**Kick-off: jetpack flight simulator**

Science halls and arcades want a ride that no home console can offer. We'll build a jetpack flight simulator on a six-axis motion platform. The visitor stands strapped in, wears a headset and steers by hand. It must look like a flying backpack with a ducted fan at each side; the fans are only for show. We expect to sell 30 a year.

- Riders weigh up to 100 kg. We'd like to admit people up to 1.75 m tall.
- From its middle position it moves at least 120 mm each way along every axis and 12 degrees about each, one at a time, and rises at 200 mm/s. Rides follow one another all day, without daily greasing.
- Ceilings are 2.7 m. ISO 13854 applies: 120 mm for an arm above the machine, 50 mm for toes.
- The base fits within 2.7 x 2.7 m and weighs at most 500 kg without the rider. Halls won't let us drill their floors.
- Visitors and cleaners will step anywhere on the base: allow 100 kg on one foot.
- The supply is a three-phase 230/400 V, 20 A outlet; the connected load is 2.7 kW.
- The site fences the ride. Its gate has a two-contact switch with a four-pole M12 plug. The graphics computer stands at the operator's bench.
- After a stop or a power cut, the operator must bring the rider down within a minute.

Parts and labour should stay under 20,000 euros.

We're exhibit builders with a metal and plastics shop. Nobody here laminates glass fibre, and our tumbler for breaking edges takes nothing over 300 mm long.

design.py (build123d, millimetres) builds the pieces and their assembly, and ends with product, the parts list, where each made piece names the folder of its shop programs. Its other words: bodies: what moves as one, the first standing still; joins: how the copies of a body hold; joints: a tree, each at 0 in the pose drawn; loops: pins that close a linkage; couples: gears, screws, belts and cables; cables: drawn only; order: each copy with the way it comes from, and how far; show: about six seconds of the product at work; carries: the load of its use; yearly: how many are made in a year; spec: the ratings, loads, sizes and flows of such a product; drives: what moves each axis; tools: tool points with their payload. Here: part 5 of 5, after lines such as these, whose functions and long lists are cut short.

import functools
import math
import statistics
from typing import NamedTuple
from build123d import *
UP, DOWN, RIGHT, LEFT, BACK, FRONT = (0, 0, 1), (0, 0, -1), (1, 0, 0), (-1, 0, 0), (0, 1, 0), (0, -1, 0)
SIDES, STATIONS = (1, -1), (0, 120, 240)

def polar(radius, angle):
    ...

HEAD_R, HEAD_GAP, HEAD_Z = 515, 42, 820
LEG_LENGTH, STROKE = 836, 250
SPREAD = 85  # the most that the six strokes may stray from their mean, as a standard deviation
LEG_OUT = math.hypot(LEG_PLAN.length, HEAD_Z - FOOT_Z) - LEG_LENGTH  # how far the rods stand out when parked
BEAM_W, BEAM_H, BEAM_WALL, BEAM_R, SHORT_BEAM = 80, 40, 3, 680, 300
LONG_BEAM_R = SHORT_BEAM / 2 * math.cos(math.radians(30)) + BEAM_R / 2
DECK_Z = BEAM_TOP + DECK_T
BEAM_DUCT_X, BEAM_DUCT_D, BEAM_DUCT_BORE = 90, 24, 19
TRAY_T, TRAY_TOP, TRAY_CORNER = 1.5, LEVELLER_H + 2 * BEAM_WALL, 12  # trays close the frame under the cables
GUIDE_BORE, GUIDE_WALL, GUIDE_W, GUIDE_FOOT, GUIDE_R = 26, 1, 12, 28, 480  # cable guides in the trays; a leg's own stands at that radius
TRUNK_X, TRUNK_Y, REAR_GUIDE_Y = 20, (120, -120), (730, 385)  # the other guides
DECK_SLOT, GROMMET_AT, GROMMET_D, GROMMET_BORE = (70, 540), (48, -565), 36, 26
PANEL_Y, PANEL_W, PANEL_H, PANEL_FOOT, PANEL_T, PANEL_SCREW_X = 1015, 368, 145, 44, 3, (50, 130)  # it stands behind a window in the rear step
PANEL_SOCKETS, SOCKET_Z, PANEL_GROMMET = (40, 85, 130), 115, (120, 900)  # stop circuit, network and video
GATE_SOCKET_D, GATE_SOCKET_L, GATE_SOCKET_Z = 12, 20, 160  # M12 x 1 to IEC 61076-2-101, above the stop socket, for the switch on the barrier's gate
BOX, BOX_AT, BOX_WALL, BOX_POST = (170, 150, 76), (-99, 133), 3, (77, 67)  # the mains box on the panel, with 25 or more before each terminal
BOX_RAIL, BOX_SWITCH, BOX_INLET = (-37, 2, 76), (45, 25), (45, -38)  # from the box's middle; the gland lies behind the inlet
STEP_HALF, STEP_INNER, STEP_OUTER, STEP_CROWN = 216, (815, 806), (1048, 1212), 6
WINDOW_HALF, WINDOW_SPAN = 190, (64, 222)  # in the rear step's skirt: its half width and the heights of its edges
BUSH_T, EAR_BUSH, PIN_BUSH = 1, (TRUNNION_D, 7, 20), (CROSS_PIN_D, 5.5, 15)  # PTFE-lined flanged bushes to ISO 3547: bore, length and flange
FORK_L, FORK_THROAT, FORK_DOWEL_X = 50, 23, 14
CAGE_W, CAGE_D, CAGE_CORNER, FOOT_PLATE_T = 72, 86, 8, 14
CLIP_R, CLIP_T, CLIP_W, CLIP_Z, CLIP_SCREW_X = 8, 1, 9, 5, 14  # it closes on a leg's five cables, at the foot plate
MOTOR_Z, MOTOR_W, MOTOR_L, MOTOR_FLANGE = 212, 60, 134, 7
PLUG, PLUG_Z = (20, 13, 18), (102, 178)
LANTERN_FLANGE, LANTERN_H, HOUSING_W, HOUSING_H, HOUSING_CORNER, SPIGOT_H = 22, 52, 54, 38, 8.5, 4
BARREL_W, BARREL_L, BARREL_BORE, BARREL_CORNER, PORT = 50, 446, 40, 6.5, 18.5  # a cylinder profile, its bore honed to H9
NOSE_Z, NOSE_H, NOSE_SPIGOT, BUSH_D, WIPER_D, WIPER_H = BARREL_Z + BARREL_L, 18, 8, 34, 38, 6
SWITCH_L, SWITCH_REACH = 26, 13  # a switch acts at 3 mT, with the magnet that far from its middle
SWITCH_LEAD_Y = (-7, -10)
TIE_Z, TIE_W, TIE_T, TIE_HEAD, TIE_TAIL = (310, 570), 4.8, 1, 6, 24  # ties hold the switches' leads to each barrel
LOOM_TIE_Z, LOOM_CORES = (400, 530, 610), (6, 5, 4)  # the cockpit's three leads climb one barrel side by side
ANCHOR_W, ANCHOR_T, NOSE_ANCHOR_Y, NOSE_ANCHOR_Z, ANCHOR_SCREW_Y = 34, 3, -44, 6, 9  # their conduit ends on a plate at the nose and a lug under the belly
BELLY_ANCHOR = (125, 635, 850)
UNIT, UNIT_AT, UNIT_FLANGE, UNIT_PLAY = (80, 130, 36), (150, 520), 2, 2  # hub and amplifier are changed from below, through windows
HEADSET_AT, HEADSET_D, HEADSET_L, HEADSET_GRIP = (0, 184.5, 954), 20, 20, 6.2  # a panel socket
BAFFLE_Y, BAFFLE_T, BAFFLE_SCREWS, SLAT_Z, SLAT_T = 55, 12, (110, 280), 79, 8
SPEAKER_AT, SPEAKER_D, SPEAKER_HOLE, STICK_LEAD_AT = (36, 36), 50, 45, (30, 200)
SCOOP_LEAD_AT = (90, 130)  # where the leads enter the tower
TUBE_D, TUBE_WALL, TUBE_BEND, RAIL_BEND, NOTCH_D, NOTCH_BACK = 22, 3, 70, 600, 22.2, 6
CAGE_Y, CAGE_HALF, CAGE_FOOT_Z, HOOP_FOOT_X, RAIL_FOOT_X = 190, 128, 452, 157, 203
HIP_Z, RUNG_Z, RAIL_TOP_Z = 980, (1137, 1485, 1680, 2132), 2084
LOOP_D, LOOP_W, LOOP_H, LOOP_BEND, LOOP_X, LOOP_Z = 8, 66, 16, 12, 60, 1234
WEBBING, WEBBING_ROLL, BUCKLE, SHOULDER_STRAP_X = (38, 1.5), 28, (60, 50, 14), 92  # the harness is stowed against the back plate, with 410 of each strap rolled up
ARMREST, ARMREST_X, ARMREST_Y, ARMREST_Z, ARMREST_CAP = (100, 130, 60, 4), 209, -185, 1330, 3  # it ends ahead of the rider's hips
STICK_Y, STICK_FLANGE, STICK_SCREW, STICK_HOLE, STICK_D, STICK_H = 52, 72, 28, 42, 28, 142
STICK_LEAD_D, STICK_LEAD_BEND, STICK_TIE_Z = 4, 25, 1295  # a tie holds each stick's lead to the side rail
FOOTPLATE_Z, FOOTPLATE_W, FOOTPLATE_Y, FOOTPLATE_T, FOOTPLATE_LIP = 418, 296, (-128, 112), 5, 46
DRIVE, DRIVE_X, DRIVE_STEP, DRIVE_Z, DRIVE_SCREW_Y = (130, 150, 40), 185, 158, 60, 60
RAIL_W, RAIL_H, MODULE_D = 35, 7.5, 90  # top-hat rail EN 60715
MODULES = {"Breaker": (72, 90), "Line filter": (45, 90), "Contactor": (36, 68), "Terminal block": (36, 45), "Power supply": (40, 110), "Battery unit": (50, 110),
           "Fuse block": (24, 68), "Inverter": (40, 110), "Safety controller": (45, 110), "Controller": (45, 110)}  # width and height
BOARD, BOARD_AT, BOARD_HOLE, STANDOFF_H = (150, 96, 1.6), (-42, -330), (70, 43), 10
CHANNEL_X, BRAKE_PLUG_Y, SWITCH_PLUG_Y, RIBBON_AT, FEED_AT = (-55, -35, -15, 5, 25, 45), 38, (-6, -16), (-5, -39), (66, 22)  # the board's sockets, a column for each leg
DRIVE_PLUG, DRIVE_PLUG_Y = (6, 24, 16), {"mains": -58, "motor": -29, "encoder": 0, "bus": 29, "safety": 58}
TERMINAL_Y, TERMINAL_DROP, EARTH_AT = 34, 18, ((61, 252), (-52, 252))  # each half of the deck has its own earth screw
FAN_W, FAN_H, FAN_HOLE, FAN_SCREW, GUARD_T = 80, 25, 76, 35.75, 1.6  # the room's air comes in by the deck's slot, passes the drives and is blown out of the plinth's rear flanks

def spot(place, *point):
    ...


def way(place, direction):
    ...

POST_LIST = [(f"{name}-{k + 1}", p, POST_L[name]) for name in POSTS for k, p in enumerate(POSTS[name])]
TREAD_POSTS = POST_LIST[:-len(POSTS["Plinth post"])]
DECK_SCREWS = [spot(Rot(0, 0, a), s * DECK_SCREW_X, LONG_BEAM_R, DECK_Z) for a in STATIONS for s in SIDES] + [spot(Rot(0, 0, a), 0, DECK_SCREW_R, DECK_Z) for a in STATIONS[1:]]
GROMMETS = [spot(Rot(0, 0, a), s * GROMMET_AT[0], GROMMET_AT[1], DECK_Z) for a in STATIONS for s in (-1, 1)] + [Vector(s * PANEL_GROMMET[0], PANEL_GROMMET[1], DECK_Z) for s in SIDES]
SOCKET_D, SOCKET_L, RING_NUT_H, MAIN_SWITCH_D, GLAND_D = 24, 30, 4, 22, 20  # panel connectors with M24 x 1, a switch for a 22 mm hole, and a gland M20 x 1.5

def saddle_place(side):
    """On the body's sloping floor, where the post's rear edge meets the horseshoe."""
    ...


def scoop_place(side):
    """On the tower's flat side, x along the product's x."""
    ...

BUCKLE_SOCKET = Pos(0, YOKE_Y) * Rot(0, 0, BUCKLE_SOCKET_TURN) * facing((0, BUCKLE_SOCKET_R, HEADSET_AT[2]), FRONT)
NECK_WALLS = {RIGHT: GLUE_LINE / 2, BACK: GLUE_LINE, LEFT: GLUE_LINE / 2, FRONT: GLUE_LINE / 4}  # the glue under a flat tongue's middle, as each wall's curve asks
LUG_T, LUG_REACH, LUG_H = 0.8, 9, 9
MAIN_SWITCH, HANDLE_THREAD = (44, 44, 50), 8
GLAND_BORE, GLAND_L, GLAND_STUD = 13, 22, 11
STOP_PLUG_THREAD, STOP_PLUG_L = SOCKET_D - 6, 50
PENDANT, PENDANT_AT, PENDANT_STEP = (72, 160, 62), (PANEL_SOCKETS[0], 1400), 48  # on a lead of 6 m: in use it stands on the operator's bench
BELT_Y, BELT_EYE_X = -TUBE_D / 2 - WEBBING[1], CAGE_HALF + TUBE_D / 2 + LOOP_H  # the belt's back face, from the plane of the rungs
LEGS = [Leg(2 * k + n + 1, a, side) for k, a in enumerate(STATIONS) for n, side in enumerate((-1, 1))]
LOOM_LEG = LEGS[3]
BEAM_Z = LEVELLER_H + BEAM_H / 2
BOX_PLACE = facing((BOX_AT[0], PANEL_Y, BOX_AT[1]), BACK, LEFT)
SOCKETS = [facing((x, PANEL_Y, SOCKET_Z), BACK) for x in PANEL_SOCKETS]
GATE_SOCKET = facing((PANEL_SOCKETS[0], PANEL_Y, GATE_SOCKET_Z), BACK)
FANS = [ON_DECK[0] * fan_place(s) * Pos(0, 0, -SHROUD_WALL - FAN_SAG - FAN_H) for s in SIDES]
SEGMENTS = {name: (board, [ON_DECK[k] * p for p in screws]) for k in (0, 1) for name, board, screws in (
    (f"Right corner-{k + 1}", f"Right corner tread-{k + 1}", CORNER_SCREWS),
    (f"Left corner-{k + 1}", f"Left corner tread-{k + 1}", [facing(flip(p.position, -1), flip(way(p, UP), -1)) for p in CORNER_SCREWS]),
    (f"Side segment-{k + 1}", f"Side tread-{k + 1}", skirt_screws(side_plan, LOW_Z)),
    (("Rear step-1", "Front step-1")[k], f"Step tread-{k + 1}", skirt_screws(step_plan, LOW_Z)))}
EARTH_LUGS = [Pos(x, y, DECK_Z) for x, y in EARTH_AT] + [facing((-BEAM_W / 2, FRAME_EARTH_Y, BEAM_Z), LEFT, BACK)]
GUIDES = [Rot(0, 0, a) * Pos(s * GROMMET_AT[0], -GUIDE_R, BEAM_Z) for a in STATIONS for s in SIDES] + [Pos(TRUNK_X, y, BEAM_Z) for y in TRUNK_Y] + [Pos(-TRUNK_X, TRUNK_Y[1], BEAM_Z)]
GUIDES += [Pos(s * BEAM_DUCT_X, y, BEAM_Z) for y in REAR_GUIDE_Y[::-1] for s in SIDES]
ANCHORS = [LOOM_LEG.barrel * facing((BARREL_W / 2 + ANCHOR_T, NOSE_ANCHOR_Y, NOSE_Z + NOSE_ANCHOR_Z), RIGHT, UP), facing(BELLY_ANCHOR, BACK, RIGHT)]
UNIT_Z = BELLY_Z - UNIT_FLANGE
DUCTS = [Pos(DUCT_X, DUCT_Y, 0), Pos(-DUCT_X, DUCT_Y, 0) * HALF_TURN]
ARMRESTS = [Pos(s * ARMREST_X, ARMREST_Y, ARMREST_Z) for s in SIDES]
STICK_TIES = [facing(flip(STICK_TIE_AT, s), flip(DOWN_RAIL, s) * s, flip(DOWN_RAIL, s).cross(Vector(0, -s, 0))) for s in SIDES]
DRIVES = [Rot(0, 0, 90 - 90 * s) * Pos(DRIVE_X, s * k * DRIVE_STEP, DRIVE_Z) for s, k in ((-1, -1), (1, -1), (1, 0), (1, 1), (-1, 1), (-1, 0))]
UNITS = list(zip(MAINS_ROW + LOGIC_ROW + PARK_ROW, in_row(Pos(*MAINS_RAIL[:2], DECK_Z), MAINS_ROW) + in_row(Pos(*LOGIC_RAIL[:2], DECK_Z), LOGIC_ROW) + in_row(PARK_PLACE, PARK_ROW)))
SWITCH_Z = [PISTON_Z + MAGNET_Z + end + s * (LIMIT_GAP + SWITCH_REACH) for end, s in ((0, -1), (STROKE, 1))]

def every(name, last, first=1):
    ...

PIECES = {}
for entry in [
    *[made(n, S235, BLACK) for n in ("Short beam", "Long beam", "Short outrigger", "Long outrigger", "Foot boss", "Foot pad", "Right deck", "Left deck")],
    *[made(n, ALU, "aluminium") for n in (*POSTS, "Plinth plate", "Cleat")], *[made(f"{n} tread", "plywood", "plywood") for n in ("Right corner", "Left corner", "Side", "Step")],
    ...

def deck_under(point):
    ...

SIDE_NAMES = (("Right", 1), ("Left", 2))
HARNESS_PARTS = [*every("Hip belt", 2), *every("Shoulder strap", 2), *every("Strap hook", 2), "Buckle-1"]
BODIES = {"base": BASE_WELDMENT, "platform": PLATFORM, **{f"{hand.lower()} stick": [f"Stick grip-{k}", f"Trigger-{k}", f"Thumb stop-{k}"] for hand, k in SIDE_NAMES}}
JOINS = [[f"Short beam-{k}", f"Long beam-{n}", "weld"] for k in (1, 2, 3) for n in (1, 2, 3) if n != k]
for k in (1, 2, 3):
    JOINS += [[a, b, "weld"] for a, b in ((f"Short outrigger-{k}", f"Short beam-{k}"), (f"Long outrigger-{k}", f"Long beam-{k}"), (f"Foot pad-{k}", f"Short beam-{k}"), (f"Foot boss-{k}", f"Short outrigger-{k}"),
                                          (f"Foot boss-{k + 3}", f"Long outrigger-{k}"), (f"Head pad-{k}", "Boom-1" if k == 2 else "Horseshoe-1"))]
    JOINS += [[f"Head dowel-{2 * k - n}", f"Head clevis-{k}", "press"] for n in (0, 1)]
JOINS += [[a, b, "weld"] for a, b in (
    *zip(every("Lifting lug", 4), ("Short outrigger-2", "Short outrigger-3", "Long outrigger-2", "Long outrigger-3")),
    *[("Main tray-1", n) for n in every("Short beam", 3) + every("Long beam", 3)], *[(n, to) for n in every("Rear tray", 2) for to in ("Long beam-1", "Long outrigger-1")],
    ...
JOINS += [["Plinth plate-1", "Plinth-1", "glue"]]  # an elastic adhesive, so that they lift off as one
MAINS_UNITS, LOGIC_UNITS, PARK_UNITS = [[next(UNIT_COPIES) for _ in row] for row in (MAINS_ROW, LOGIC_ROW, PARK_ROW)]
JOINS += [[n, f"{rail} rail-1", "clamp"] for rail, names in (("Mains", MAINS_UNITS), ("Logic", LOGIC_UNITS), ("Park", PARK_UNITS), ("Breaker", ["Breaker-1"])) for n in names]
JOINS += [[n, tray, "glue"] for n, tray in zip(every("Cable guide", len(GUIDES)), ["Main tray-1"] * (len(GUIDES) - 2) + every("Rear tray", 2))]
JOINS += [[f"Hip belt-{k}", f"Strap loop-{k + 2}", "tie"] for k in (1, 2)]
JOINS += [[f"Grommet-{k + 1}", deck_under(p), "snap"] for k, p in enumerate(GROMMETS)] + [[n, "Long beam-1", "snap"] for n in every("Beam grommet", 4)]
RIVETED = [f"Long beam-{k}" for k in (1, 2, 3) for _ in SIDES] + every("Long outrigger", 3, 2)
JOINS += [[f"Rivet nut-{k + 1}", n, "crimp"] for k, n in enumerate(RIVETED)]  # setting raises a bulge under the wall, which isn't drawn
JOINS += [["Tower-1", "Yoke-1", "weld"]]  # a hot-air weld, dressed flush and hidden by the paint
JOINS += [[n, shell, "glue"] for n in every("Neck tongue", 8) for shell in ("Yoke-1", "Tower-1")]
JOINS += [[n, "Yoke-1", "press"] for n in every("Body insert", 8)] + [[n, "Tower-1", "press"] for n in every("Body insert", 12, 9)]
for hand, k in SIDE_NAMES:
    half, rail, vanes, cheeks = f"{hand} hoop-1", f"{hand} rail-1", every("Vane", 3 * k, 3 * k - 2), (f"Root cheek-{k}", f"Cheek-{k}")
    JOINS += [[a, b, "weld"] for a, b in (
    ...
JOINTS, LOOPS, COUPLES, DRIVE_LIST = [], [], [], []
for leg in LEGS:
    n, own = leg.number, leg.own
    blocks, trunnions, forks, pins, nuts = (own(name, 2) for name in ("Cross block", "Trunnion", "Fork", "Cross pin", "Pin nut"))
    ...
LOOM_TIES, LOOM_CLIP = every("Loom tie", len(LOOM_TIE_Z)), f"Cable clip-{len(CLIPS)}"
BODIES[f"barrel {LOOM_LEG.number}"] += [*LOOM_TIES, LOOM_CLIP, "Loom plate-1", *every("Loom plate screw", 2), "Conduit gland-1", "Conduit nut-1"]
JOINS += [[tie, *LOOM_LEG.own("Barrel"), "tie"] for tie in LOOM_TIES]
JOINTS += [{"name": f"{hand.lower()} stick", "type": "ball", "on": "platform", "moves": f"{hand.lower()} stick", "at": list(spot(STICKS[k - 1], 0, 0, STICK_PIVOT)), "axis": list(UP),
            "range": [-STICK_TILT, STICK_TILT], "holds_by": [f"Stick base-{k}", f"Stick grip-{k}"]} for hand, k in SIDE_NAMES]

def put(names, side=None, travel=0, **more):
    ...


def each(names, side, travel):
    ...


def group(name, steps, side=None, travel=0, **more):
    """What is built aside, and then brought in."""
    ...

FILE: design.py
def leg_steps(leg):
    own, out, back, front, outer = leg.own, leg.axis, -leg.axis, way(leg.barrel, FRONT), way(leg.outer, RIGHT)
    n, forks = leg.number, leg.own("Fork", 2)
    outer_rings, inner_rings = own("Bearing outer ring", 2), own("Bearing inner ring", 2)
    for_loom = [put("Loom plate-1", outer, 10), put(every("Loom plate screw", 2) + ["Conduit gland-1"], outer, 15), put("Conduit nut-1", -outer, 15), put(LOOM_CLIP, front, 10)]
    return [
        put(own("Ball screw") + own("Ball nut")),
        *group(f"piston {n}", [put(own("Piston")), put(own("Guide key"), front, 10), put(own("Magnet"), outer, 10), put(own("Guide band"), in_place="wound")], out, 380),
        put(own("Piston screw"), -front, 10), put(own("Screw steady"), out, 20), put(own("Steady clip"), way(leg.barrel, LEFT), 15), put(own("Rod"), out, 340),
        *group(f"bearing housing {n}", [put(own("Bearing housing")), put(own("Lower buffer"), out, 10), put(own("Breather"), outer, 10),
                                        put([outer_rings[1], inner_rings[1]], back, 30), put([outer_rings[0], inner_rings[0]], back, 20)], back, 80),
        put(own("Locknut"), back, 30), put(own("Barrel"), out, 500), put(own("Grease plug"), -front, 10), put(own("Stroke switch", 2), out, 400), put(own("Switch screw", 2), outer, 10),
        *group(f"nose {n}", [put(own("Nose cap")), put(own("Rod bush"), out, 40), put(own("Wiper"), out, 10), put(own("Upper buffer"), back, 10)], out, 70),
        put(own("Nose screw", 4), out, 35),
        *group(f"swivel {n}", [put(own("Swivel plug")), put(own("Swivel bush", 2)[0], out, 10), put(own("Swivel bush", 2)[1], back, 10), put(forks[1], out, 10),
                               put(own("Swivel shim"), back, 10), put(own("Swivel screw"), back, 45)], out, 35),
        put(own("Motor housing"), back, 40), put(own("Barrel screw", 4), back, 110),
        *group(f"motor {n}", [put(own("Motor stator") + own("Motor rotor") + own("Motor plug", 2)), put(own("Coupling"), out, 30), put(own("Coupling screw", 2)[0], front, 22)], back, 60),
        put(own("Motor screw", 4), back, 145), put(own("Coupling screw", 2)[1], front, 45), put(own("Window cover"), front, 10), put(own("Cover screw", 2), front, 10), put(own("Pillar", 4), back, 170),
        *group(f"foot {n}", [put(forks[0]), put(own("Fork dowel"), out, 12), put(own("Foot plate"), out, 15), put(own("Fork screw"), out, 35)], back, 20),
        put(own("Pillar screw", 4), back, 30), put(own("Cable clip"), front, 10), *for_loom * (leg is LOOM_LEG), put(own("Clip screw"), front, 15), put(own("Leg tie", 2), in_place="tied")]


def bush_steps(leg, end):
    """The ears' bushes are pressed in from the slot."""
    return [put(name, path=[list(way(place, DOWN) * (EAR_BUSH[1] + 1)), [0, 0, (40, -40)[end]]]) for name, place in list(zip(leg.own("Ear bush", 4), leg.ears))[2 * end:2 * end + 2]]


def block_steps(leg, end):
    bushes = [put(name, leg.pins[end] * s, 10) for name, s in zip(leg.own("Pin bush", 4)[2 * end:], SIDES)]
    return group(f"cross {leg.number} {('foot', 'head')[end]}", [put(leg.own("Cross block", 2)[end]), *bushes], leg.axis, 40)


def trunnion_step(leg, end):
    return put(leg.own("Trunnion", 2)[end], -leg.trunnions[end], 45)


def pin_steps(leg, end):
    path = [list(leg.pins[end] * -14), [0, 0, -100] if end else list(way(leg.station, BACK) * 150)]
    return [put(leg.own("Cross pin", 2)[end], leg.pins[end], 55), put(leg.own("Pin nut", 2)[end], path=path)]


def duct_steps(k):
    inward, vanes = way(DUCTS[k - 1], LEFT), every("Vane", 3 * k, 3 * k - 2)
    cradle = [put(f"Keel vane-{k}"), put(vanes, UP, 100), put(f"Root cheek-{k}", inward, 20), put(f"Cheek-{k}", -inward, 20),
              put(every("Keel lug", 2 * k, 2 * k - 1), UP, 30), put(f"Duct arm-{k}", inward, 20)]
    for n, out in zip((2 * k - 1, 2 * k), (way(DUCTS[k - 1], FRONT), way(DUCTS[k - 1], BACK))):
        cradle += [put(f"Hanger-{n}", out, 20), put(every("Hanger screw", 2 * n, 2 * n - 1), out, 15)]
    hub = group(f"hub {k}", [put(f"Hub-{k}"), put(every("Hub insert", 2 * k, 2 * k - 1), DOWN, 10)], UP, 20)
    spider = [put(f"Spoke-{2 * k - 1}"), put(f"Spoke-{2 * k}", UP, 50), *hub, put(every("Hub screw", 2 * k, 2 * k - 1), DOWN, 55)]
    sleeves = [put(every("Duct sleeve", 8 * k - 6 + 2 * q, 8 * k - 7 + 2 * q), way(DUCTS[k - 1] * Rot(0, 0, 90 * q), LEFT), 45) for q in range(4)]
    screws = [put(every("Duct screw", 6 * k - 4 + 2 * q, 6 * k - 5 + 2 * q), way(DUCTS[k - 1] * Rot(0, 0, 90 * q), FRONT), 45) for q in range(3)] + [put(every("Root screw", 2 * k, 2 * k - 1), inward, 50)]
    return [*cradle, put(f"Duct-{k}", UP, 90), *sleeves, *group(f"spider {k}", spider, UP, 200), *screws]


def deck_steps(deck):
    on_it = [(name, f"Post screw-{k + 1}") for k, (name, p, _) in enumerate(POST_LIST) if deck_under(p) == deck]
    return group(deck[:-2].lower(), [put(deck), put([post for post, _ in on_it], UP, 10), put([screw for _, screw in on_it], DOWN, 20)], UP, 40)


def plinth_steps():
    steps = [put("Plinth-1"), put("Plinth plate-1", DOWN, 150)]
    for k, fan in enumerate(FANS):
        out, four = way(fan, UP), (4 * k + 4, 4 * k + 1)
        from_inside = {"path": [list(out * -20), [0, 0, -150]]}
        steps += [put(f"Fan-{k + 1}", **from_inside), put(f"Fan guard-{k + 1}", out, 10), put(every("Fan screw", *four), out, 45), put(every("Fan nut", *four), **from_inside)]
    return group("plinth", steps, UP, 200)


def radial(angle):
    return (*polar(1, angle), 0)


BASE_STEPS = [put("Long beam-1"), put("Main tray-1", FRONT, 20), *[put(f"Short beam-{k}", radial(120 * k - 210), 60) for k in (2, 3)], *[put(f"Long beam-{k}", UP, 60) for k in (2, 3)], put("Short beam-1", UP, 60),
              put(every("Short outrigger", 3) + every("Long outrigger", 3), UP, 60), put(every("Foot boss", 6), DOWN, 45), put(every("Foot pad", 3) + every("Lifting lug", 4), UP, 30), put(every("Rear tray", 2), UP, 50)]
FRAME_STEPS = [put("Horseshoe-1"), put("Boom-1", BACK, 30), put(every("Head pad", 3) + every("Saddle post", 2), DOWN, 30), put(every("Saddle", 2), DOWN, 30),
               put("Spine-1", UP, 30), put("Spine plate-1", FRONT, 30), *each(["Belly plate-1", "Loom lug-1"], DOWN, 30)]
LID_STEPS = [put("Box lid-1"), put("Main switch-1", FRONT, 20), put("Switch handle-1", BACK, 15), put("Mains inlet-1", BACK, 35), put("Socket nut-4", FRONT, 35)]
PANEL_STEPS = [put(["Stop socket-1", "Network socket-1", "Video socket-1", "Gate socket-1"], BACK, 40), put(every("Socket nut", 3) + ["Gate socket nut-1"], FRONT, 35),
               put("Mains box-1", BACK, 20), put("Breaker rail-1", BACK, 80), put(every("Box screw", 2), BACK, 90),
               put("Breaker-1", path=[[1 - BOX_RAIL[2], 0, 0], [0, 90, 0]]), put("Gland-1", FRONT, 20), put("Gland nut-1", BACK, 80), *group("lid", LID_STEPS, BACK, 60), put(every("Lid screw", 4), BACK, 15)]
# The cables are laid in the trays' guides while the frame is open, and their ends are led up as the deck goes on; later an old lead draws in its new one
ORDER = [
    *group("base frame", BASE_STEPS, UP, 50), put(every("Levelling foot", 6), DOWN, 40), put(every("Cable guide", len(GUIDES)), UP, 40),
    put(every("Beam grommet", 2), BACK, 15), put(every("Beam grommet", 4, 3), FRONT, 15), put(every("Rivet nut", len(RIVETED)), UP, 20), *each(["Earth lug-3", "Earth washer-3", "Earth screw-3"], LEFT, 15),
    *deck_steps("Right deck-1"), *deck_steps("Left deck-1"), put(every("Deck screw", len(DECK_SCREWS)), UP, 20), put(every("Grommet", len(GROMMETS)), UP, 15),
    put(every("Drive rack", 2) + ["Mains rail-1", "Logic rail-1", "Socket panel-1"] + every("Standoff", 4), UP, 20), put(every("Rack screw", 12), UP, 20), *PANEL_STEPS,
    put(every("Servo drive", 6), UP, 60), *[put(every("Drive screw", 2 * k + 2, 2 * k + 1), way(d, RIGHT), 15) for k, d in enumerate(DRIVES)],
    put("Park rail-1", RIGHT, 20), put(every("Park rail screw", 2), RIGHT, 20), put(every("Park rail nut", 2), LEFT, 15),
    *each(MAINS_UNITS, RIGHT, 280), *each(LOGIC_UNITS, RIGHT, 100), *each(PARK_UNITS, UP, 90), *[put(every(f"Earth {name}", 2), UP, 15) for name in ("lug", "washer", "screw")],
    put("Brake board-1", UP, 20), put(every("Board screw", 4), UP, 12), *plinth_steps(), put(every("Plinth screw", 4), UP, 25)]
for leg in LEGS:
    ORDER += [*group(f"foot clevis {leg.number}", [put(leg.own("Foot clevis")), put(leg.own("Foot dowel", 2), DOWN, 12), *bush_steps(leg, 0)], UP, 20), put(leg.own("Foot clevis screw", 2), UP, 40),
              *block_steps(leg, 0), trunnion_step(leg, 0)]
ORDER += [put([board for board, _ in SEGMENTS.values()], UP, 20), put(every("Tread screw", len(TREAD_POSTS)), UP, 35), *each(SEGMENTS, UP, 220)]
ORDER += [put(f"Skirt screw-{k + 1}", way(place, UP), 30) for k, place in enumerate(p for _, places in SEGMENTS.values() for p in places)]
# The legs are joined in pairs by their head clevises, which a fixture holds level; the frame then comes down on three flat faces and their dowels
for k in (1, 2, 3):
    pair = [leg for leg in LEGS if leg.head_station == k - 1]
    for leg in pair:
        ORDER += [*group(f"leg {leg.number}", leg_steps(leg), leg.axis, 60), *pin_steps(leg, 0), *block_steps(leg, 1)]
    ORDER += group(f"head clevis {k}", [put(f"Head clevis-{k}"), put(every("Head dowel", 2 * k, 2 * k - 1), UP, 12), *[step for leg in pair for step in bush_steps(leg, 1)]], UP, 40)
    ORDER += [step for leg in pair for step in (trunnion_step(leg, 1), *pin_steps(leg, 1))]
UNDER_SADDLE = way(saddle_place(1), DOWN)
BODY_STEPS = [put("Yoke-1"), *[put(every("Neck tongue", 2 * k + 2, 2 * k + 1), -Vector(wall), 10) for k, wall in enumerate(NECK_WALLS)], put("Tower-1", UP, 30),
              put(every("Body insert", 4), DOWN, 10), put(every("Body insert", 8, 5), UNDER_SADDLE, 10),
              put("Headset socket-1", FRONT, 30), put("Headset nut-1", path=[[0, 45, 0], [0, 0, -200]]),
              put("Buckle socket-1", way(BUCKLE_SOCKET, UP), 30), put("Buckle socket nut-1", path=[list(way(BUCKLE_SOCKET, DOWN) * 45), [0, 0, -200]])]
CAGE_STEPS = [put(every("Rung", 4) + ["Hip rung-1"]), put("Back plate-1", FRONT, 30), put("Right hoop-1", RIGHT, 200), put("Left hoop-1", LEFT, 200), put(every("Sleeve", 8), BACK, 20), put(every("Strap loop", 4), FRONT, 30)]
for (hand, k), side in zip(SIDE_NAMES, SIDES):
    out, two = way(scoop_place(side), (side, 0, 0)), (2 * k, 2 * k - 1)
    BODY_STEPS += [put(every("Body insert", 2 * k + 8, 2 * k + 7), out, 10), put(f"Cleat-{k}", out, 10), put(every("Cleat screw", *two), out, 30),
                   *group(f"scoop {k}", [put(f"{hand} scoop-1"), put(f"Baffle-{k}", FRONT, 80), put(f"Speaker-{k}", FRONT, 100), put(f"Slat-{k}", FRONT, 70)], out, 40), put(every("Baffle screw", *two), FRONT, 80)]
    flank = [put(f"{hand} guard bar-1"), put(f"{hand} guard-1", FRONT, 200), put(f"{hand} rail-1", BACK, 60), put([f"{hand} shoulder strut-1", f"{hand} hip strut-1"], (-side, 0.5, 0), 40)]
    CAGE_STEPS += [*group(f"flank {k}", flank, (side, -0.3, 0), 60), put(f"Shoe-{k}", DOWN, 20), put(f"Armrest bracket-{k}", (-side, 0, 0), 20), put(f"Armrest-{k}", FRONT, 300), put(f"Armrest cap-{k}", FRONT, 20)]
FRAME_STEPS += group("body", BODY_STEPS, UP, 600)
FRAME_STEPS += [put(every(f"Body {name}", last, last - 3), side, 20) for last, side in ((4, DOWN), (8, UNDER_SADDLE)) for name in ("sleeve", "washer", "screw")]
ORDER += [*group("upper frame", FRAME_STEPS, UP, 80), put(every("Head clevis screw", 6), DOWN, 90), put(["Amplifier-1", "Cockpit hub-1"], DOWN, 40), put(every("Unit screw", 4), DOWN, 15),
          put("Conduit gland-2", BACK, 15), put("Conduit nut-2", FRONT, 15), put(LOOM_TIES, in_place="tied"), put("Apron-1", FRONT, 60), put(every("Apron screw", 2), DOWN, 15),
          *group("cage", CAGE_STEPS, path=[[0, -80, 0], [0, 0, 1500]]), put(every("Cage screw", 8), FRONT, 70), put(HARNESS_PARTS[:2], in_place="threaded"), put(HARNESS_PARTS[2:], UP, 50),
          put(every("Spacer", 4), DOWN, 20), *group("footplate", [put("Footplate-1"), put("Toe guard-1", UP, 20)], DOWN, 40), put(every("Footplate screw", 4), UP, 55), put(every("Footplate nut", 4), DOWN, 20), put(every("Cushion", 2), UP, 20),
          *[put([f"Stick base-{k}", f"Stick grip-{k}", f"Trigger-{k}", f"Thumb stop-{k}"], UP, 50) for k in (1, 2)], put(every("Stick screw", 8), UP, 14), put(every("Stick tie", 2), in_place="tied"),
          *[step for k, side in zip((1, 2), SIDES) for step in group(f"duct {k}", duct_steps(k), path=[[0, 0, -5], [side * 400, 0, 0]])], put(every("Duct arm screw", 4), DOWN, 40),
          put("Stop plug-1", BACK, 200), put(["Pendant-1", "Stop button-1"], UP, 20)]

# ================================================================ The product: cables
# 230/400 V three-phase, 20 A, in 2.5 mm2: mains inlet > main switch > breaker (these three in the mains box) > line filter > contactor 1 > contactor 2 > terminal block >
#   two servo drives from each phase to neutral (5.6 A a phase, 17 A at peak). The power supply takes 1.2 A from the line filter.
#   Earth: inlet > the base frame's own screw > terminal block > a screw on each half of the deck, the filter, the power supply, the drives and the motors.
# 24 V, 10 A, in 1.5 mm2, of which 8 A are taken. Each branch has its fuse in the fuse block:
#   power supply > 0.5 A > two fans (0.1 A each), and > 4 A > up leg 4, the hub (1.3 A) and amplifier (1.5 A); both branches go dead with the main switch;
#   power supply > battery unit > 8 A > inverter, and > 6.3 A > safety controller (0.3 A), controller (0.4 A), the drives' logic and the encoders (1.8 A), the stroke switches (0.1 A, fused on the board).
# 24 V, switched by the safety controller: the drives' STO inputs, the contactors' coils (0.3 A), the inverter's enable and the brakes' feed on the board (1.8 A, fused at 3 A).
# The pendant's stop button and the contactors' mirror contacts > two channels of the safety controller, which also reads the six strokes from the drives and stops a pose beyond SPREAD.
#   At a stop the drives brake the legs; 0.1 s later it takes their torque away (STO), drops the contactors and lets the brakes close. A stroke switch does all this at once.
# The two contacts of the switch on the gate of the site's barrier > gate socket > two inputs of the safety controller. A gate that opens, or a pulled plug, is a stop until it is shut and reset.
# A ride starts only with the buckle shut. If it opens, or a thumb stop is pressed, the platform levels and parks under power; a stop follows if it isn't down in 5 s.
# After a stop or a power cut, the pendant's key, while it is held, parks the platform: battery > inverter > contactor 3 (interlocked with 1 and 2) > all three phases of the terminal block.
#   The drives even the strokes and draw them in together at 10 mm/s: about 30 s, with 3.6 A for the inverter and 8.2 A in all. No brake opens unless its drive holds the leg.
#   The key also mutes an open stroke switch, for a move away from it only. A lead from the safety controller enables the inverter.
#   Over its signal lead the battery unit tells the controller that the mains has gone, and the controller shuts it down once the platform is parked.
# Each leg: motor > its drive, 4 x 1 mm2; encoder > its drive; brake (0.3 A) > its MOSFET on the board; two stroke switches > the board's inputs.
#   At the board a brake's lead ends in a Micro-Fit 3.0 plug and a switch's in a JST XH, so that neither fits the other's socket.
# A ribbon joins the board to both controllers. The controller reaches the drives by a chain of EtherCAT leads, and the bench's computer by the network socket.
# The computer's display signal and USB go from the video socket up leg 4 to the hub, which reads both sticks and feeds the headset socket and the amplifier, which drives both speakers.
#   The contacts of the thumb stops and the buckle are only passed through at the hub's plugs, and come down leg 4 in a lead of their own.
# A cable with several cores is drawn as one line, and most leads end without their plugs
RUBBER, RED_LEAD, GREY_LEAD, EARTH = "black rubber", "#b8202e plastic", "grey plastic", "#7fb82a plastic"
CORES = ("brown plastic", "black plastic", "#6f7276 plastic", "blue plastic")  # three phases and neutral
UNDER_DECK, ON_TRAY = BEAM_Z, TRAY_TOP + 3


def on(body, *stops, place=Location()):
    """Stops of a cable on one body: each a point, or a point and the way that the cable runs there."""
    stops = [s if len(s) == 2 else (s, None) for s in map(tuple, stops)]
    return [(body, spot(place, *p), d and way(place, d).normalized()) for p, d in stops]


def steered(stops):
    """Where no way is given, the cable runs from the stop before to the one after."""
    chords = [(b[1] - a[1]).normalized() for a, b in zip(stops, stops[1:])]
    return [(body, p, d or (before + after).normalized()) for (body, p, d), before, after in zip(stops, chords[:1] + chords, chords + chords[-1:])]


def cable(d, finish, stops):
    return {"d": d, "finish": finish, "through": [[body, [round(v, 1) for v in p], [round(v, 3) for v in along]] for body, p, along in steered(stops)]}


def backward(stops):
    return [(body, p, d and -d) for body, p, d in stops[::-1]]


def strand(stops, across, u, v):
    """One cable of a bundle, u and v off its middle line."""
    out = []
    for body, p, along in steered(stops):
        across = (across - along * across.dot(along)).normalized()
        out.append((body, p + across * u + along.cross(across) * v, along))
    return out


def arch(a, b, top, *via):
    """From one terminal up and over to another, by way of some places in plan."""
    a, b = Vector(a), Vector(b)
    line = [Vector(*tuple(p)[:2], top) for p in (a, *via, b)]
    leave, arrive = (line[1] - line[0]).normalized(), (line[-1] - line[-2]).normalized()
    r = min((line[-1] - line[0]).length / 2, top - max(a.Z, b.Z) - 1, 25)
    over = [(line[0] + leave * r, leave), *line[1:-1], (line[-1] - arrive * r, arrive)]
    return on("base", (a, UP), (Vector(a.X, a.Y, top - r), UP), *(over if (over[-1][0] - over[0][0]).length > 1 else over[:1]), (Vector(b.X, b.Y, top - r), DOWN), (b, DOWN))


def terminal(unit, side, x, y=0):
    """On a unit's front (-1) or rear (1) shoulder."""
    name, place = UNITS[unit]
    return spot(place, x, side * TERMINAL_Y + y, MODULES[name][1] - TERMINAL_DROP)


def on_board(x, y):
    return Vector(BOARD_AT[0] + x, BOARD_AT[1] + y, DECK_Z + STANDOFF_H + BOARD[2])


def drive_plug(k, name, out=0, dy=0, dz=0):
    return spot(DRIVES[k], -DRIVE[0] - DRIVE_PLUG[0] - out, DRIVE_PLUG_Y[name] + dy, DRIVE[2] / 2 + dz)


def leg_bundle(leg, u, v):
    """From the clip on the foot plate in a loop between the two feet, down through the grommet, and through the guide in the tray."""
    s, (x, y) = leg.side, GROMMET_AT
    middle = on(f"barrel {leg.number}", ((0, -CAGE_D / 2 - CLIP_R, FORK_L + CLIP_Z), DOWN), place=leg.barrel)
    middle += on("base", ((s * 22, -668, 125), (-s * 0.1, 1, -0.35)), ((s * (x - 8), y - 36, DECK_Z + 46), (s * 0.25, 1, -0.2)), ((s * x, y, DECK_Z + 8), DOWN), ((s * x, y, DECK_Z), DOWN),
                 ((s * x, y + 28, UNDER_DECK), BACK), ((s * x, GUIDE_W / 2 - GUIDE_R, UNDER_DECK), BACK), place=leg.station)
    return strand(middle, way(leg.barrel, (s, 0, 0)), u, s * v)


def into_drive(k, name):
    """Under the deck to the slot, and up into a drive's plug."""
    plug, inward = drive_plug(k, name), way(DRIVES[k], LEFT)
    r = (plug.Z - UNDER_DECK) / 2
    return on("base", (plug - inward * 70 - Vector(0, 0, 2 * r), inward), (plug + inward * 6 - Vector(0, 0, 2 * r), inward), (plug + inward * (6 + r) - Vector(0, 0, r), UP), (plug + inward * 6, -inward), (plug, -inward))


def into_board(leg, lane, y):
    """Under the deck to the slot's front end, and over onto a socket of the board."""
    rise, ahead = Vector(10 * leg.number - 35, -246 - 7 * lane, DECK_Z), 1 if leg.number < 3 else -1
    guide = [((18 - 4 * leg.number - TRUNK_X, TRUNK_Y[1] + s * GUIDE_W, UNDER_DECK + 4 * lane - 7), FRONT) for s in SIDES if ahead < 0]
    return on("base", *guide, (rise - Vector(0, 45 * ahead, DECK_Z - ON_TRAY), (0, ahead, 0))) + arch(rise, on_board(CHANNEL_X[leg.number - 1], y), 100 + 8 * lane)


CABLES = []
for leg in LEGS:
    k, s, barrel = leg.number - 1, leg.side, f"barrel {leg.number}"
    face, (low, high) = -MOTOR_W / 2 - PLUG[1] / 2, [z - PLUG[2] / 2 for z in PLUG_Z]
    CABLES += [cable(7, RUBBER, on(barrel, ((s * 4, face, high), DOWN), ((s * 2, face - 20, low + 14), DOWN), place=leg.barrel) + leg_bundle(leg, 0, 3.4) + into_drive(k, "motor")),
               cable(6, RUBBER, on(barrel, ((0, face, low), (0, -0.35, -1)), place=leg.barrel) + leg_bundle(leg, 0, -3.9) + into_drive(k, "encoder")),
               cable(4, RED_LEAD, on(barrel, ((-s * 5, face, high), DOWN), ((-s * 6, face - 20, low + 14), DOWN), place=leg.barrel) + leg_bundle(leg, -4.8, -0.6) + into_board(leg, 0, BRAKE_PLUG_Y))]
    for lane, z in enumerate(SWITCH_Z):
        x, y = BARREL_W / 2 + 2, SWITCH_LEAD_Y[lane]
        down = [((s * x, 0, z - SWITCH_L / 2), DOWN), *[((s * (x + 2.5), y, tied), DOWN) for tied in (z - 45, TIE_Z[0] - TIE_W)], ((s * (CAGE_W / 2 + 3), y, MOTOR_Z + LANTERN_FLANGE), DOWN),
                ((s * (CAGE_W / 2 + 3), y - 22, PLUG_Z[1] - 10), (0, -0.6, -1)), (s * (CAGE_W / 2 - 8), -CAGE_D / 2 - 7 - 4 * lane, PLUG_Z[0] + 15)]
        CABLES.append(cable(3, RUBBER, on(barrel, *down, place=leg.barrel) + leg_bundle(leg, 4.7 + 0.6 * lane, 3 * lane - 2.5) + into_board(leg, lane + 1, SWITCH_PLUG_Y[lane])))

FILTER, FIRST, SECOND, BLOCK_UNIT, SUPPLY, BATTERY, FUSES, CONTROLLER, SAFETY, THIRD, INVERTER = range(len(UNITS))
INVERTER_FUSE, LOGIC_FUSE, COCKPIT_FUSE, FAN_FUSE = -9, -3, 3, 9  # the ways are fed in pairs from the front
(INLET_X, INLET_Y), INLET_END, FERRULE, CORE_BEND = BOX_INLET, BOX[2] + BOX_WALL - SOCKET_L, 6, 10


def out_of(x, y, z, ahead, aside):
    """In the mains box: straight out of a terminal along y, and round to x."""
    return [((x, y, z), (0, ahead, 0)), ((x, y + ahead * FERRULE, z), (0, ahead, 0)), ((x + aside * CORE_BEND, y + ahead * (FERRULE + CORE_BEND), z), (aside, 0, 0))]


def in_box(*stops):
    return on("base", *stops, place=BOX_PLACE)

for k, finish in enumerate(CORES):
    pin, x, pole, z = INLET_X + 5 * k - 7.5, BOX_SWITCH[0] + 10 * k - 15, BOX_RAIL[0] + 27 - 18 * k, 31 + 4 * k
    CABLES += [cable(3, finish, in_box(((pin, INLET_Y + 6, INLET_END), DOWN), ((pin, INLET_Y + 21, 34), BACK), ((x, BOX_SWITCH[1] - MAIN_SWITCH[1] / 2, 34), BACK))),
               cable(3, finish, in_box(*out_of(x, BOX_SWITCH[1] + MAIN_SWITCH[1] / 2, z, 1, -1)) + backward(in_box(*out_of(pole, BOX_RAIL[1] + MODULE_D / 2, z, 1, 1)))),
               cable(3, finish, in_box(*out_of(pole, BOX_RAIL[1] - MODULE_D / 2, z, -1, 1), ((INLET_X - 16, INLET_Y - 12, z - 6), (1, 0.6, -0.2)),
                                       (Vector(INLET_X, INLET_Y - 1.8, GLAND_STUD - PANEL_T) + Vector(*polar(2.2, (210, 120, 300, 30)[k])), DOWN)))]
    CABLES += [cable(3, finish, arch(terminal(a, side, 6 * k - 9, 4 * k - 6), terminal(b, side, 6 * k - 9, 4 * k - 6), top)) for a, b, side, top in ((FILTER, FIRST, -1, 145), (FIRST, SECOND, 1, 122), (SECOND, BLOCK_UNIT, -1, 122))]
RIGHT_LUG, LEFT_LUG, FRAME_LUG = [spot(place, -LUG_REACH, 0, LUG_H) for place in EARTH_LUGS]
CABLES += [cable(3, EARTH, arch(terminal(BLOCK_UNIT, -1, x, y), end, top, *via)) for x, y, end, top, *via in (
    (14, -8, RIGHT_LUG, 92, (22, 262)), (10, -8, LEFT_LUG, 104, (-12, 264)), (15, 8, terminal(FILTER, -1, 17, 9), 160))]
CABLES += [cable(6, RUBBER, arch(terminal(FILTER, -1, -17), terminal(SUPPLY, -1, -10), 177))]


def through_gland(y):
    return on("base", *[((INLET_X, INLET_Y + y, z), DOWN) for z in (GLAND_STUD - PANEL_T, -PANEL_T - GLAND_L)], place=BOX_PLACE)


def down_from_panel(side, u):
    """Through the deck in front of the panel; u is the cable's place in the grommet and in the rear beam."""
    x, y = side * PANEL_GROMMET[0] + u, PANEL_GROMMET[1]
    return on("base", ((x, y, DECK_Z + 2), DOWN), ((x, y - 35, UNDER_DECK - 7), FRONT), ((side * BEAM_DUCT_X + u, REAR_GUIDE_Y[0], UNDER_DECK), FRONT))


def through_beam(side, u):
    return on("base", *[((side * BEAM_DUCT_X + u, y, BEAM_Z), FRONT) for y in (LONG_BEAM_R + BEAM_W / 2 + 10, REAR_GUIDE_Y[1] - GUIDE_W / 2)])


def from_socket(k):
    u = 6 * k - 6
    return on("base", ((0, 0, -SOCKET_L), DOWN), place=SOCKETS[k]) + down_from_panel(1, u) + through_beam(1, u)


def to_slot(x):
    return on("base", ((x, 290, UNDER_DECK - 6), FRONT))


def along_deck(x, end, top, *via, drop=8):
    """On through the guides in the tray's middle, and up through the slot's front end to the logic rail."""
    return on("base", *[(((x + TRUNK_X) / 2, y, UNDER_DECK - drop), FRONT) for y in TRUNK_Y], ((x, -200, ON_TRAY), FRONT)) + arch((x, -236, DECK_Z), end, top, *via)


def to_fan(side, start, top, drop, *via):
    """Over the mains rail, into a fan's rear edge."""
    return arch(start, (side * 140, 345, DECK_Z), top, *via)[:-3] + on("base", ((side * FAN_W / 2, 24 - drop, 6), (-side, 0, 0)), place=FANS[SIDES.index(side)])


def to_park_rail(start, end, top, *via):
    """Over the drives, and round into a unit on the upright rail."""
    ahead, r = math.copysign(1, end.Y - start.Y), 24
    return arch(start, end, top, *via)[:-3] + on("base", (end + Vector(r, -ahead * r), (0, ahead, 0)), (end, LEFT))


PENDANT_END, INVERTER_OUT, THIRD_IN = (PENDANT_AT[0], PENDANT_AT[1] - PENDANT[1] / 2, 20), terminal(INVERTER, 1, 8), terminal(THIRD, 1, 6)
CABLES += [cable(9, RUBBER, through_gland(-1.8) + down_from_panel(-1, -3) + through_beam(-1, -3) + to_slot(-24) + arch((-24, 250, DECK_Z), terminal(FILTER, 1, 0), 153, (-28, 292), (-62, 340))),
           cable(3, EARTH, in_box(((INLET_X, INLET_Y, INLET_END), DOWN)) + through_gland(4.6) + down_from_panel(-1, 7) + on("base", (FRAME_LUG + Vector(-35, 60, 0), FRONT), (FRAME_LUG, RIGHT))),
           cable(3, EARTH, on("base", (FRAME_LUG, LEFT)) + through_beam(-1, 6) + to_slot(-8) + arch((-8, 254, DECK_Z), terminal(BLOCK_UNIT, -1, 15), 136)),
           cable(6, GREY_LEAD, on("base", (spot(SOCKETS[0], 0, 0, 3 + STOP_PLUG_L), BACK), ((PENDANT_AT[0], STEP_OUTER[1] + 10, WINDOW_SPAN[0] + 18), (0, 1, -0.6)), (PENDANT_END, BACK))),
           cable(5, GREY_LEAD, from_socket(0) + to_slot(20) + along_deck(20, terminal(SAFETY, 1, -18, 6), 172, (56, -276))),
           cable(4, GREY_LEAD, on("base", ((0, 0, -GATE_SOCKET_L), DOWN), place=GATE_SOCKET) + strand(down_from_panel(1, 0) + through_beam(1, 0), Vector(RIGHT), -3, 5)
                 + to_slot(10) + along_deck(0, terminal(SAFETY, 1, -6, -4), 180, (45, -284), drop=3)),
           cable(5, GREY_LEAD, from_socket(1) + to_slot(30) + along_deck(30, terminal(CONTROLLER, 1, -6, 6), 162)),
           *[cable(2, finish, to_fan(s, terminal(FUSES, 1, FAN_FUSE, step - 4 * s), top + step, step, *via))
             for s, top, *via in ((1, 166), (-1, 181, (0, 368), (-100, 368))) for finish, step in ((RED_LEAD, 0), (RUBBER, 3))],
           *[cable(4, RED_LEAD, arch(a, b, top, *via)) for a, b, top, *via in (
               (terminal(SUPPLY, 1, 0), terminal(BATTERY, 1, -10), 165), (terminal(SUPPLY, -1, 12, 4), terminal(FUSES, -1, FAN_FUSE, 4), 162), (terminal(BATTERY, -1, 0, -4), terminal(FUSES, -1, INVERTER_FUSE, -4), 158),
               (terminal(FUSES, 1, LOGIC_FUSE), terminal(SAFETY, 1, 18), 170), (terminal(SAFETY, -1, 10, -6), terminal(CONTROLLER, -1, 10, -6), 166),
               (terminal(SAFETY, 1, 6), terminal(FIRST, -1, 15, -8), 176, (108, -200), (100, 190), (0, 232)), (terminal(SAFETY, 1, 12), terminal(SECOND, -1, 15, -8), 182, (114, -200), (106, 196), (20, 238)),
               (terminal(SAFETY, -1, 0, 6), on_board(*FEED_AT), 178, (45, -345)))],
           cable(4, RED_LEAD, to_park_rail(terminal(FUSES, 1, INVERTER_FUSE), terminal(INVERTER, -1, 0), 182, (108, 255), (60, 205), (-30, 180))),
           cable(6, RUBBER, on("base", (INVERTER_OUT, RIGHT), (INVERTER_OUT + Vector(20, 0, -20), DOWN), (INVERTER_OUT + Vector(0, 0, -40), LEFT), (THIRD_IN, LEFT))),
           cable(7, RUBBER, to_park_rail(terminal(BLOCK_UNIT, -1, -14, -6), terminal(THIRD, -1, 0), 150, (-12, 235), (-60, 195))),
           cable(4, RED_LEAD, to_park_rail(terminal(SAFETY, 1, -4, 6), terminal(THIRD, 1, -10), 179, (101, -245), (50, -180), (-70, -90))),
           cable(4, RED_LEAD, to_park_rail(terminal(SAFETY, 1, 0, -7), terminal(INVERTER, -1, 10), 185, (106, -215), (55, -155), (-55, -70))),
           cable(4, GREY_LEAD, arch(terminal(CONTROLLER, 1, 10), terminal(BATTERY, -1, -16), 165)),
           cable(2, GREY_LEAD, arch(terminal(CONTROLLER, -1, -16), on_board(*RIBBON_AT), 165)), cable(2, GREY_LEAD, arch(terminal(CONTROLLER, -1, -10), terminal(SAFETY, -1, -10), 160))]


def from_above(k, name, reach, dy):
    """Out of a drive's plug and up between the drives."""
    out = way(DRIVES[k], LEFT)
    return on("base", (drive_plug(k, name, dy=dy), out), (drive_plug(k, name, reach, dy, reach), UP))


def jumper(a, b, name, reach, top, dy):
    start, end = from_above(a, name, reach, dy), from_above(b, name, reach, -dy)
    return start[:1] + arch(start[1][1], end[1][1], top) + backward(end)[1:]


def chain(d, finish, source, over, drives, name, reach, top, *via):
    """From a terminal to the first drive's plug, and on from drive to drive."""
    first = from_above(drives[0], name, reach, -5)
    return [cable(d, finish, arch(source, first[1][1], over, *via) + backward(first)[1:]), *[cable(d, finish, jumper(a, b, name, reach, top, 5)) for a, b in zip(drives, drives[1:])]]


for pair, x, over, *via in (((2, 3), 11, 157), ((4, 5), -11, 150), ((1, 0), 0, 168, (8, 200), (0, -100))):
    CABLES += chain(7, RUBBER, terminal(BLOCK_UNIT, 1, x), over, pair, "mains", 22, 135, *via)
BUS = (1, 2, 3, 4, 5, 0)
CABLES += chain(5, GREY_LEAD, terminal(CONTROLLER, 1, 4), 180, BUS, "bus", 32, 148) + chain(4, RED_LEAD, terminal(SAFETY, 1, 0), 160, BUS, "safety", 12, 118, (104, -235))

(UNIT_X, UNIT_Y), UNIT_TOP = UNIT_AT, UNIT_Z + UNIT[2]
LOOM_BODY = f"barrel {LOOM_LEG.number}"
# A corrugated conduit carries the three leads from the leg's nose to the belly, in a bow behind the apron; each of its glands grips them
CONDUIT = (on(LOOM_BODY, ((0, 0, GLAND_L), UP), ((25, -30, 150), (0.15, -0.1, 1)), place=ANCHORS[0])
           + on("platform", ((-22, 55, 255), (0.45, -1, 0)), ((0, -18, 170), DOWN), ((0, 0, GLAND_L), DOWN), place=ANCHORS[1]))
THROUGH_CONDUIT = on(LOOM_BODY, ((0, 0, -GLAND_STUD), UP), place=ANCHORS[0]) + CONDUIT + on("platform", ((0, 0, -GLAND_STUD), DOWN), place=ANCHORS[1])


def loom(k, u, v):
    """Through its own clip, up the barrel's front under the ties, and through the conduit to the hub's underside."""
    d, (a, b) = LOOM_CORES[k], polar(3.2, 120 * k)
    x, y = sum(LOOM_CORES[:k]) + (d - sum(LOOM_CORES)) / 2, -(BARREL_W + d) / 2 - TIE_T
    clip = Vector(2 * CLIP_SCREW_X - a, b - CAGE_D / 2 - CLIP_T - CLIP_R, FORK_L + CLIP_Z)
    up_leg = [*[(clip + Vector(0, 0, z), UP) for z in (-CLIP_W / 2, CLIP_W / 2)], ((x + 14, y - 44, PLUG_Z[1]), UP), *[((x, y, z), UP) for z in (LOOM_TIE_Z[0] - TIE_W, LOOM_TIE_Z[-1] + TIE_W)],
              ((x - 10, NOSE_ANCHOR_Y - b, NOSE_Z - 20), UP)]
    return (backward(leg_bundle(LOOM_LEG, u, v)[1:]) + on(LOOM_BODY, *up_leg, place=LOOM_LEG.barrel) + strand(THROUGH_CONDUIT, LOOM_LEG.axis, a, b)
            + on("platform", ((BELLY_ANCHOR[0] + 2 * x + 4, UNIT_Y + 55, UNIT_Z), UP)))


BUCKLE_LEAD = [((BUCKLE[0] / 2, CAGE_Y + BELT_Y + 4, LOOP_Z), RIGHT), ((100, CAGE_Y + BELT_Y + 4, LOOP_Z - 35), DOWN), ((108, CAGE_Y - 14, RUNG_Z[0]), DOWN), ((124, 170, 1055), (0.15, -0.5, -1)),
               ((110, 131, HIP_Z), LEFT), ((48, 138, HIP_Z - 12), (-1, 0.3, -0.5)), (spot(BUCKLE_SOCKET, 0, 0, 12), way(BUCKLE_SOCKET, DOWN)), (spot(BUCKLE_SOCKET, 0, 0, -6), way(BUCKLE_SOCKET, DOWN))]
CABLES += [cable(LOOM_CORES[0], RUBBER, arch(terminal(FUSES, 1, COCKPIT_FUSE), (30, 244, DECK_Z), 177, (112, 318)) + on("base", ((70, 244, UNDER_DECK - 4), RIGHT)) + loom(0, 6, 7)),
           cable(LOOM_CORES[1], RUBBER, from_socket(2) + on("base", ((230, 260, ON_TRAY), RIGHT)) + loom(1, -1, 9.5)),
           cable(LOOM_CORES[2], RED_LEAD, backward(along_deck(10, terminal(SAFETY, 1, -12, -4), 168, (40, -292))) + on("base", ((70, 185, ON_TRAY), (1, 0.4, 0))) + loom(2, -7, 7)),
           cable(16, "black plastic", CONDUIT), cable(3, RUBBER, on("platform", *BUCKLE_LEAD)),
           cable(3, RED_LEAD, on("platform", ((UNIT_X - 5, UNIT_Y - 45, UNIT_TOP), UP), ((100, 330, UNIT_TOP + 50), FRONT), ((45, 245, HEADSET_AT[2] + 10), (-0.5, -1, -0.3)))
                 + on("platform", ((0, 0, -HEADSET_L), UP), place=BUCKLE_SOCKET)),
           cable(5, RUBBER, on("platform", ((UNIT_X - 20, UNIT_Y + 20, UNIT_TOP), UP), ((0, UNIT_Y + 20, UNIT_TOP + 70), LEFT), ((20 - UNIT_X, UNIT_Y + 20, UNIT_TOP), DOWN))),
           cable(4, RUBBER, on("platform", ((UNIT_X - 20, UNIT_Y - 40, UNIT_TOP), UP), ((80, 330, UNIT_TOP + 50), FRONT), ((20, 240, HEADSET_AT[2] + 12), (-0.5, -1, -0.3)), (Vector(HEADSET_AT) + Vector(0, HEADSET_L, 0), FRONT)))]
for s, armrest, tie in zip(SIDES, ARMRESTS, STICK_TIES):
    hole_y, hole_z = SCOOP_LEAD_AT
    beside, rise = (TUBE_D + STICK_LEAD_D) / 2, s * (STICK_LEAD_BEND + TIE_W)
    up_rail = [((beside, STICK_LEAD_BEND, rise), FRONT), *[((beside, 0, s * z), (0, 0, -s)) for z in (TIE_W, -TIE_W)], ((beside + TUBE_D, -STICK_LEAD_BEND, -rise), (1, -1, 0))]
    through = [[((s * x, hole_y, hole_z + dz), (s, 0, 0)) for x in (-25, 6)] for dz in (-3, 3)]
    CABLES += [cable(4, RUBBER, on("platform", ((10 * s - UNIT_X, UNIT_Y - 30, UNIT_TOP), UP), ((s * 150, UNIT_Y - 30, UNIT_TOP + 200), (s * 0.4, 0, 1)))
                     + on("platform", *through[0], ((s * SPEAKER_AT[0], hole_y + 22, hole_z - 40), DOWN), ((s * SPEAKER_AT[0], hole_y + 22, SPEAKER_AT[1] + 24), DOWN), ((s * SPEAKER_AT[0], BAFFLE_Y + 26, SPEAKER_AT[1]), FRONT), place=scoop_place(s))),
               cable(STICK_LEAD_D, RUBBER, on("platform", ((UNIT_X + 10 * s, UNIT_Y - 10, UNIT_TOP), UP), ((s * 140, UNIT_Y - 15, UNIT_TOP + 215), (s * 0.4, 0, 1)))
                     + on("platform", *through[1], ((s * STICK_LEAD_AT[0], hole_y + 6, STICK_LEAD_AT[1] - 28), UP), *[((s * STICK_LEAD_AT[0], y, STICK_LEAD_AT[1]), FRONT) for y in (BAFFLE_Y + BAFFLE_T + 4, -20)], place=scoop_place(s))
                     + on("platform", *up_rail, place=tie) + on("platform", ((0, ARMREST[1] + 15, 0), FRONT), ((0, STICK_Y + STICK_HOLE / 2 - 1, 0), FRONT), place=armrest))]


def flight(heave=0, surge=0, sway=0, roll=0, pitch=0, yaw=0):
    """The six strokes for a pose of the platform, and the sticks that ask for it."""
    pose = Pos(sway, -surge, HEAD_Z + heave) * Rot(pitch, roll, yaw) * Pos(0, 0, -HEAD_Z)
    sticks = {"right stick.tilt": pitch, "right stick.lean": roll, "left stick.lean": yaw}
    strokes = {f"leg {leg.number}": round((spot(pose, *leg.head) - leg.foot).length - LEG_LENGTH - LEG_OUT, 1) for leg in LEGS}
    assert statistics.pstdev(strokes.values()) <= SPREAD
    return strokes | sticks


HOVER = 180
SHOW = [{"move": move, "seconds": seconds} for move, seconds in (
    (flight(HOVER, surge=90, pitch=8), 1.3), (flight(HOVER, sway=70, roll=10), 1), (flight(HOVER, sway=-40, roll=-8, yaw=10), 1.2), (flight(280), 1.1), (flight(), 1.4))]
RIDER_KG = 100  # the hoop takes riders up to 1.75 m
product = {
    "name": "Jetpack flight simulator on a six-axis motion platform", "yearly": 30, "pieces": PIECES, "bodies": BODIES, "joins": JOINS, "joints": JOINTS, "loops": LOOPS, "couples": COUPLES,
    "drives": DRIVE_LIST, "tools": [{"on": "Footplate-1", "at": [0, sum(FOOTPLATE_Y) / 2, FOOTPLATE_Z], "payload_kg": RIDER_KG}], "cables": CABLES, "order": ORDER, "show": SHOW,
    "carries": [{"on": [name], "newtons": round(RIDER_KG * 9.81, -1)} for name in ("Footplate-1", "Plinth-1", "Right corner-2")],
    "spec": {"grams": 400000, "volts": 230, "watts": 2700},
}
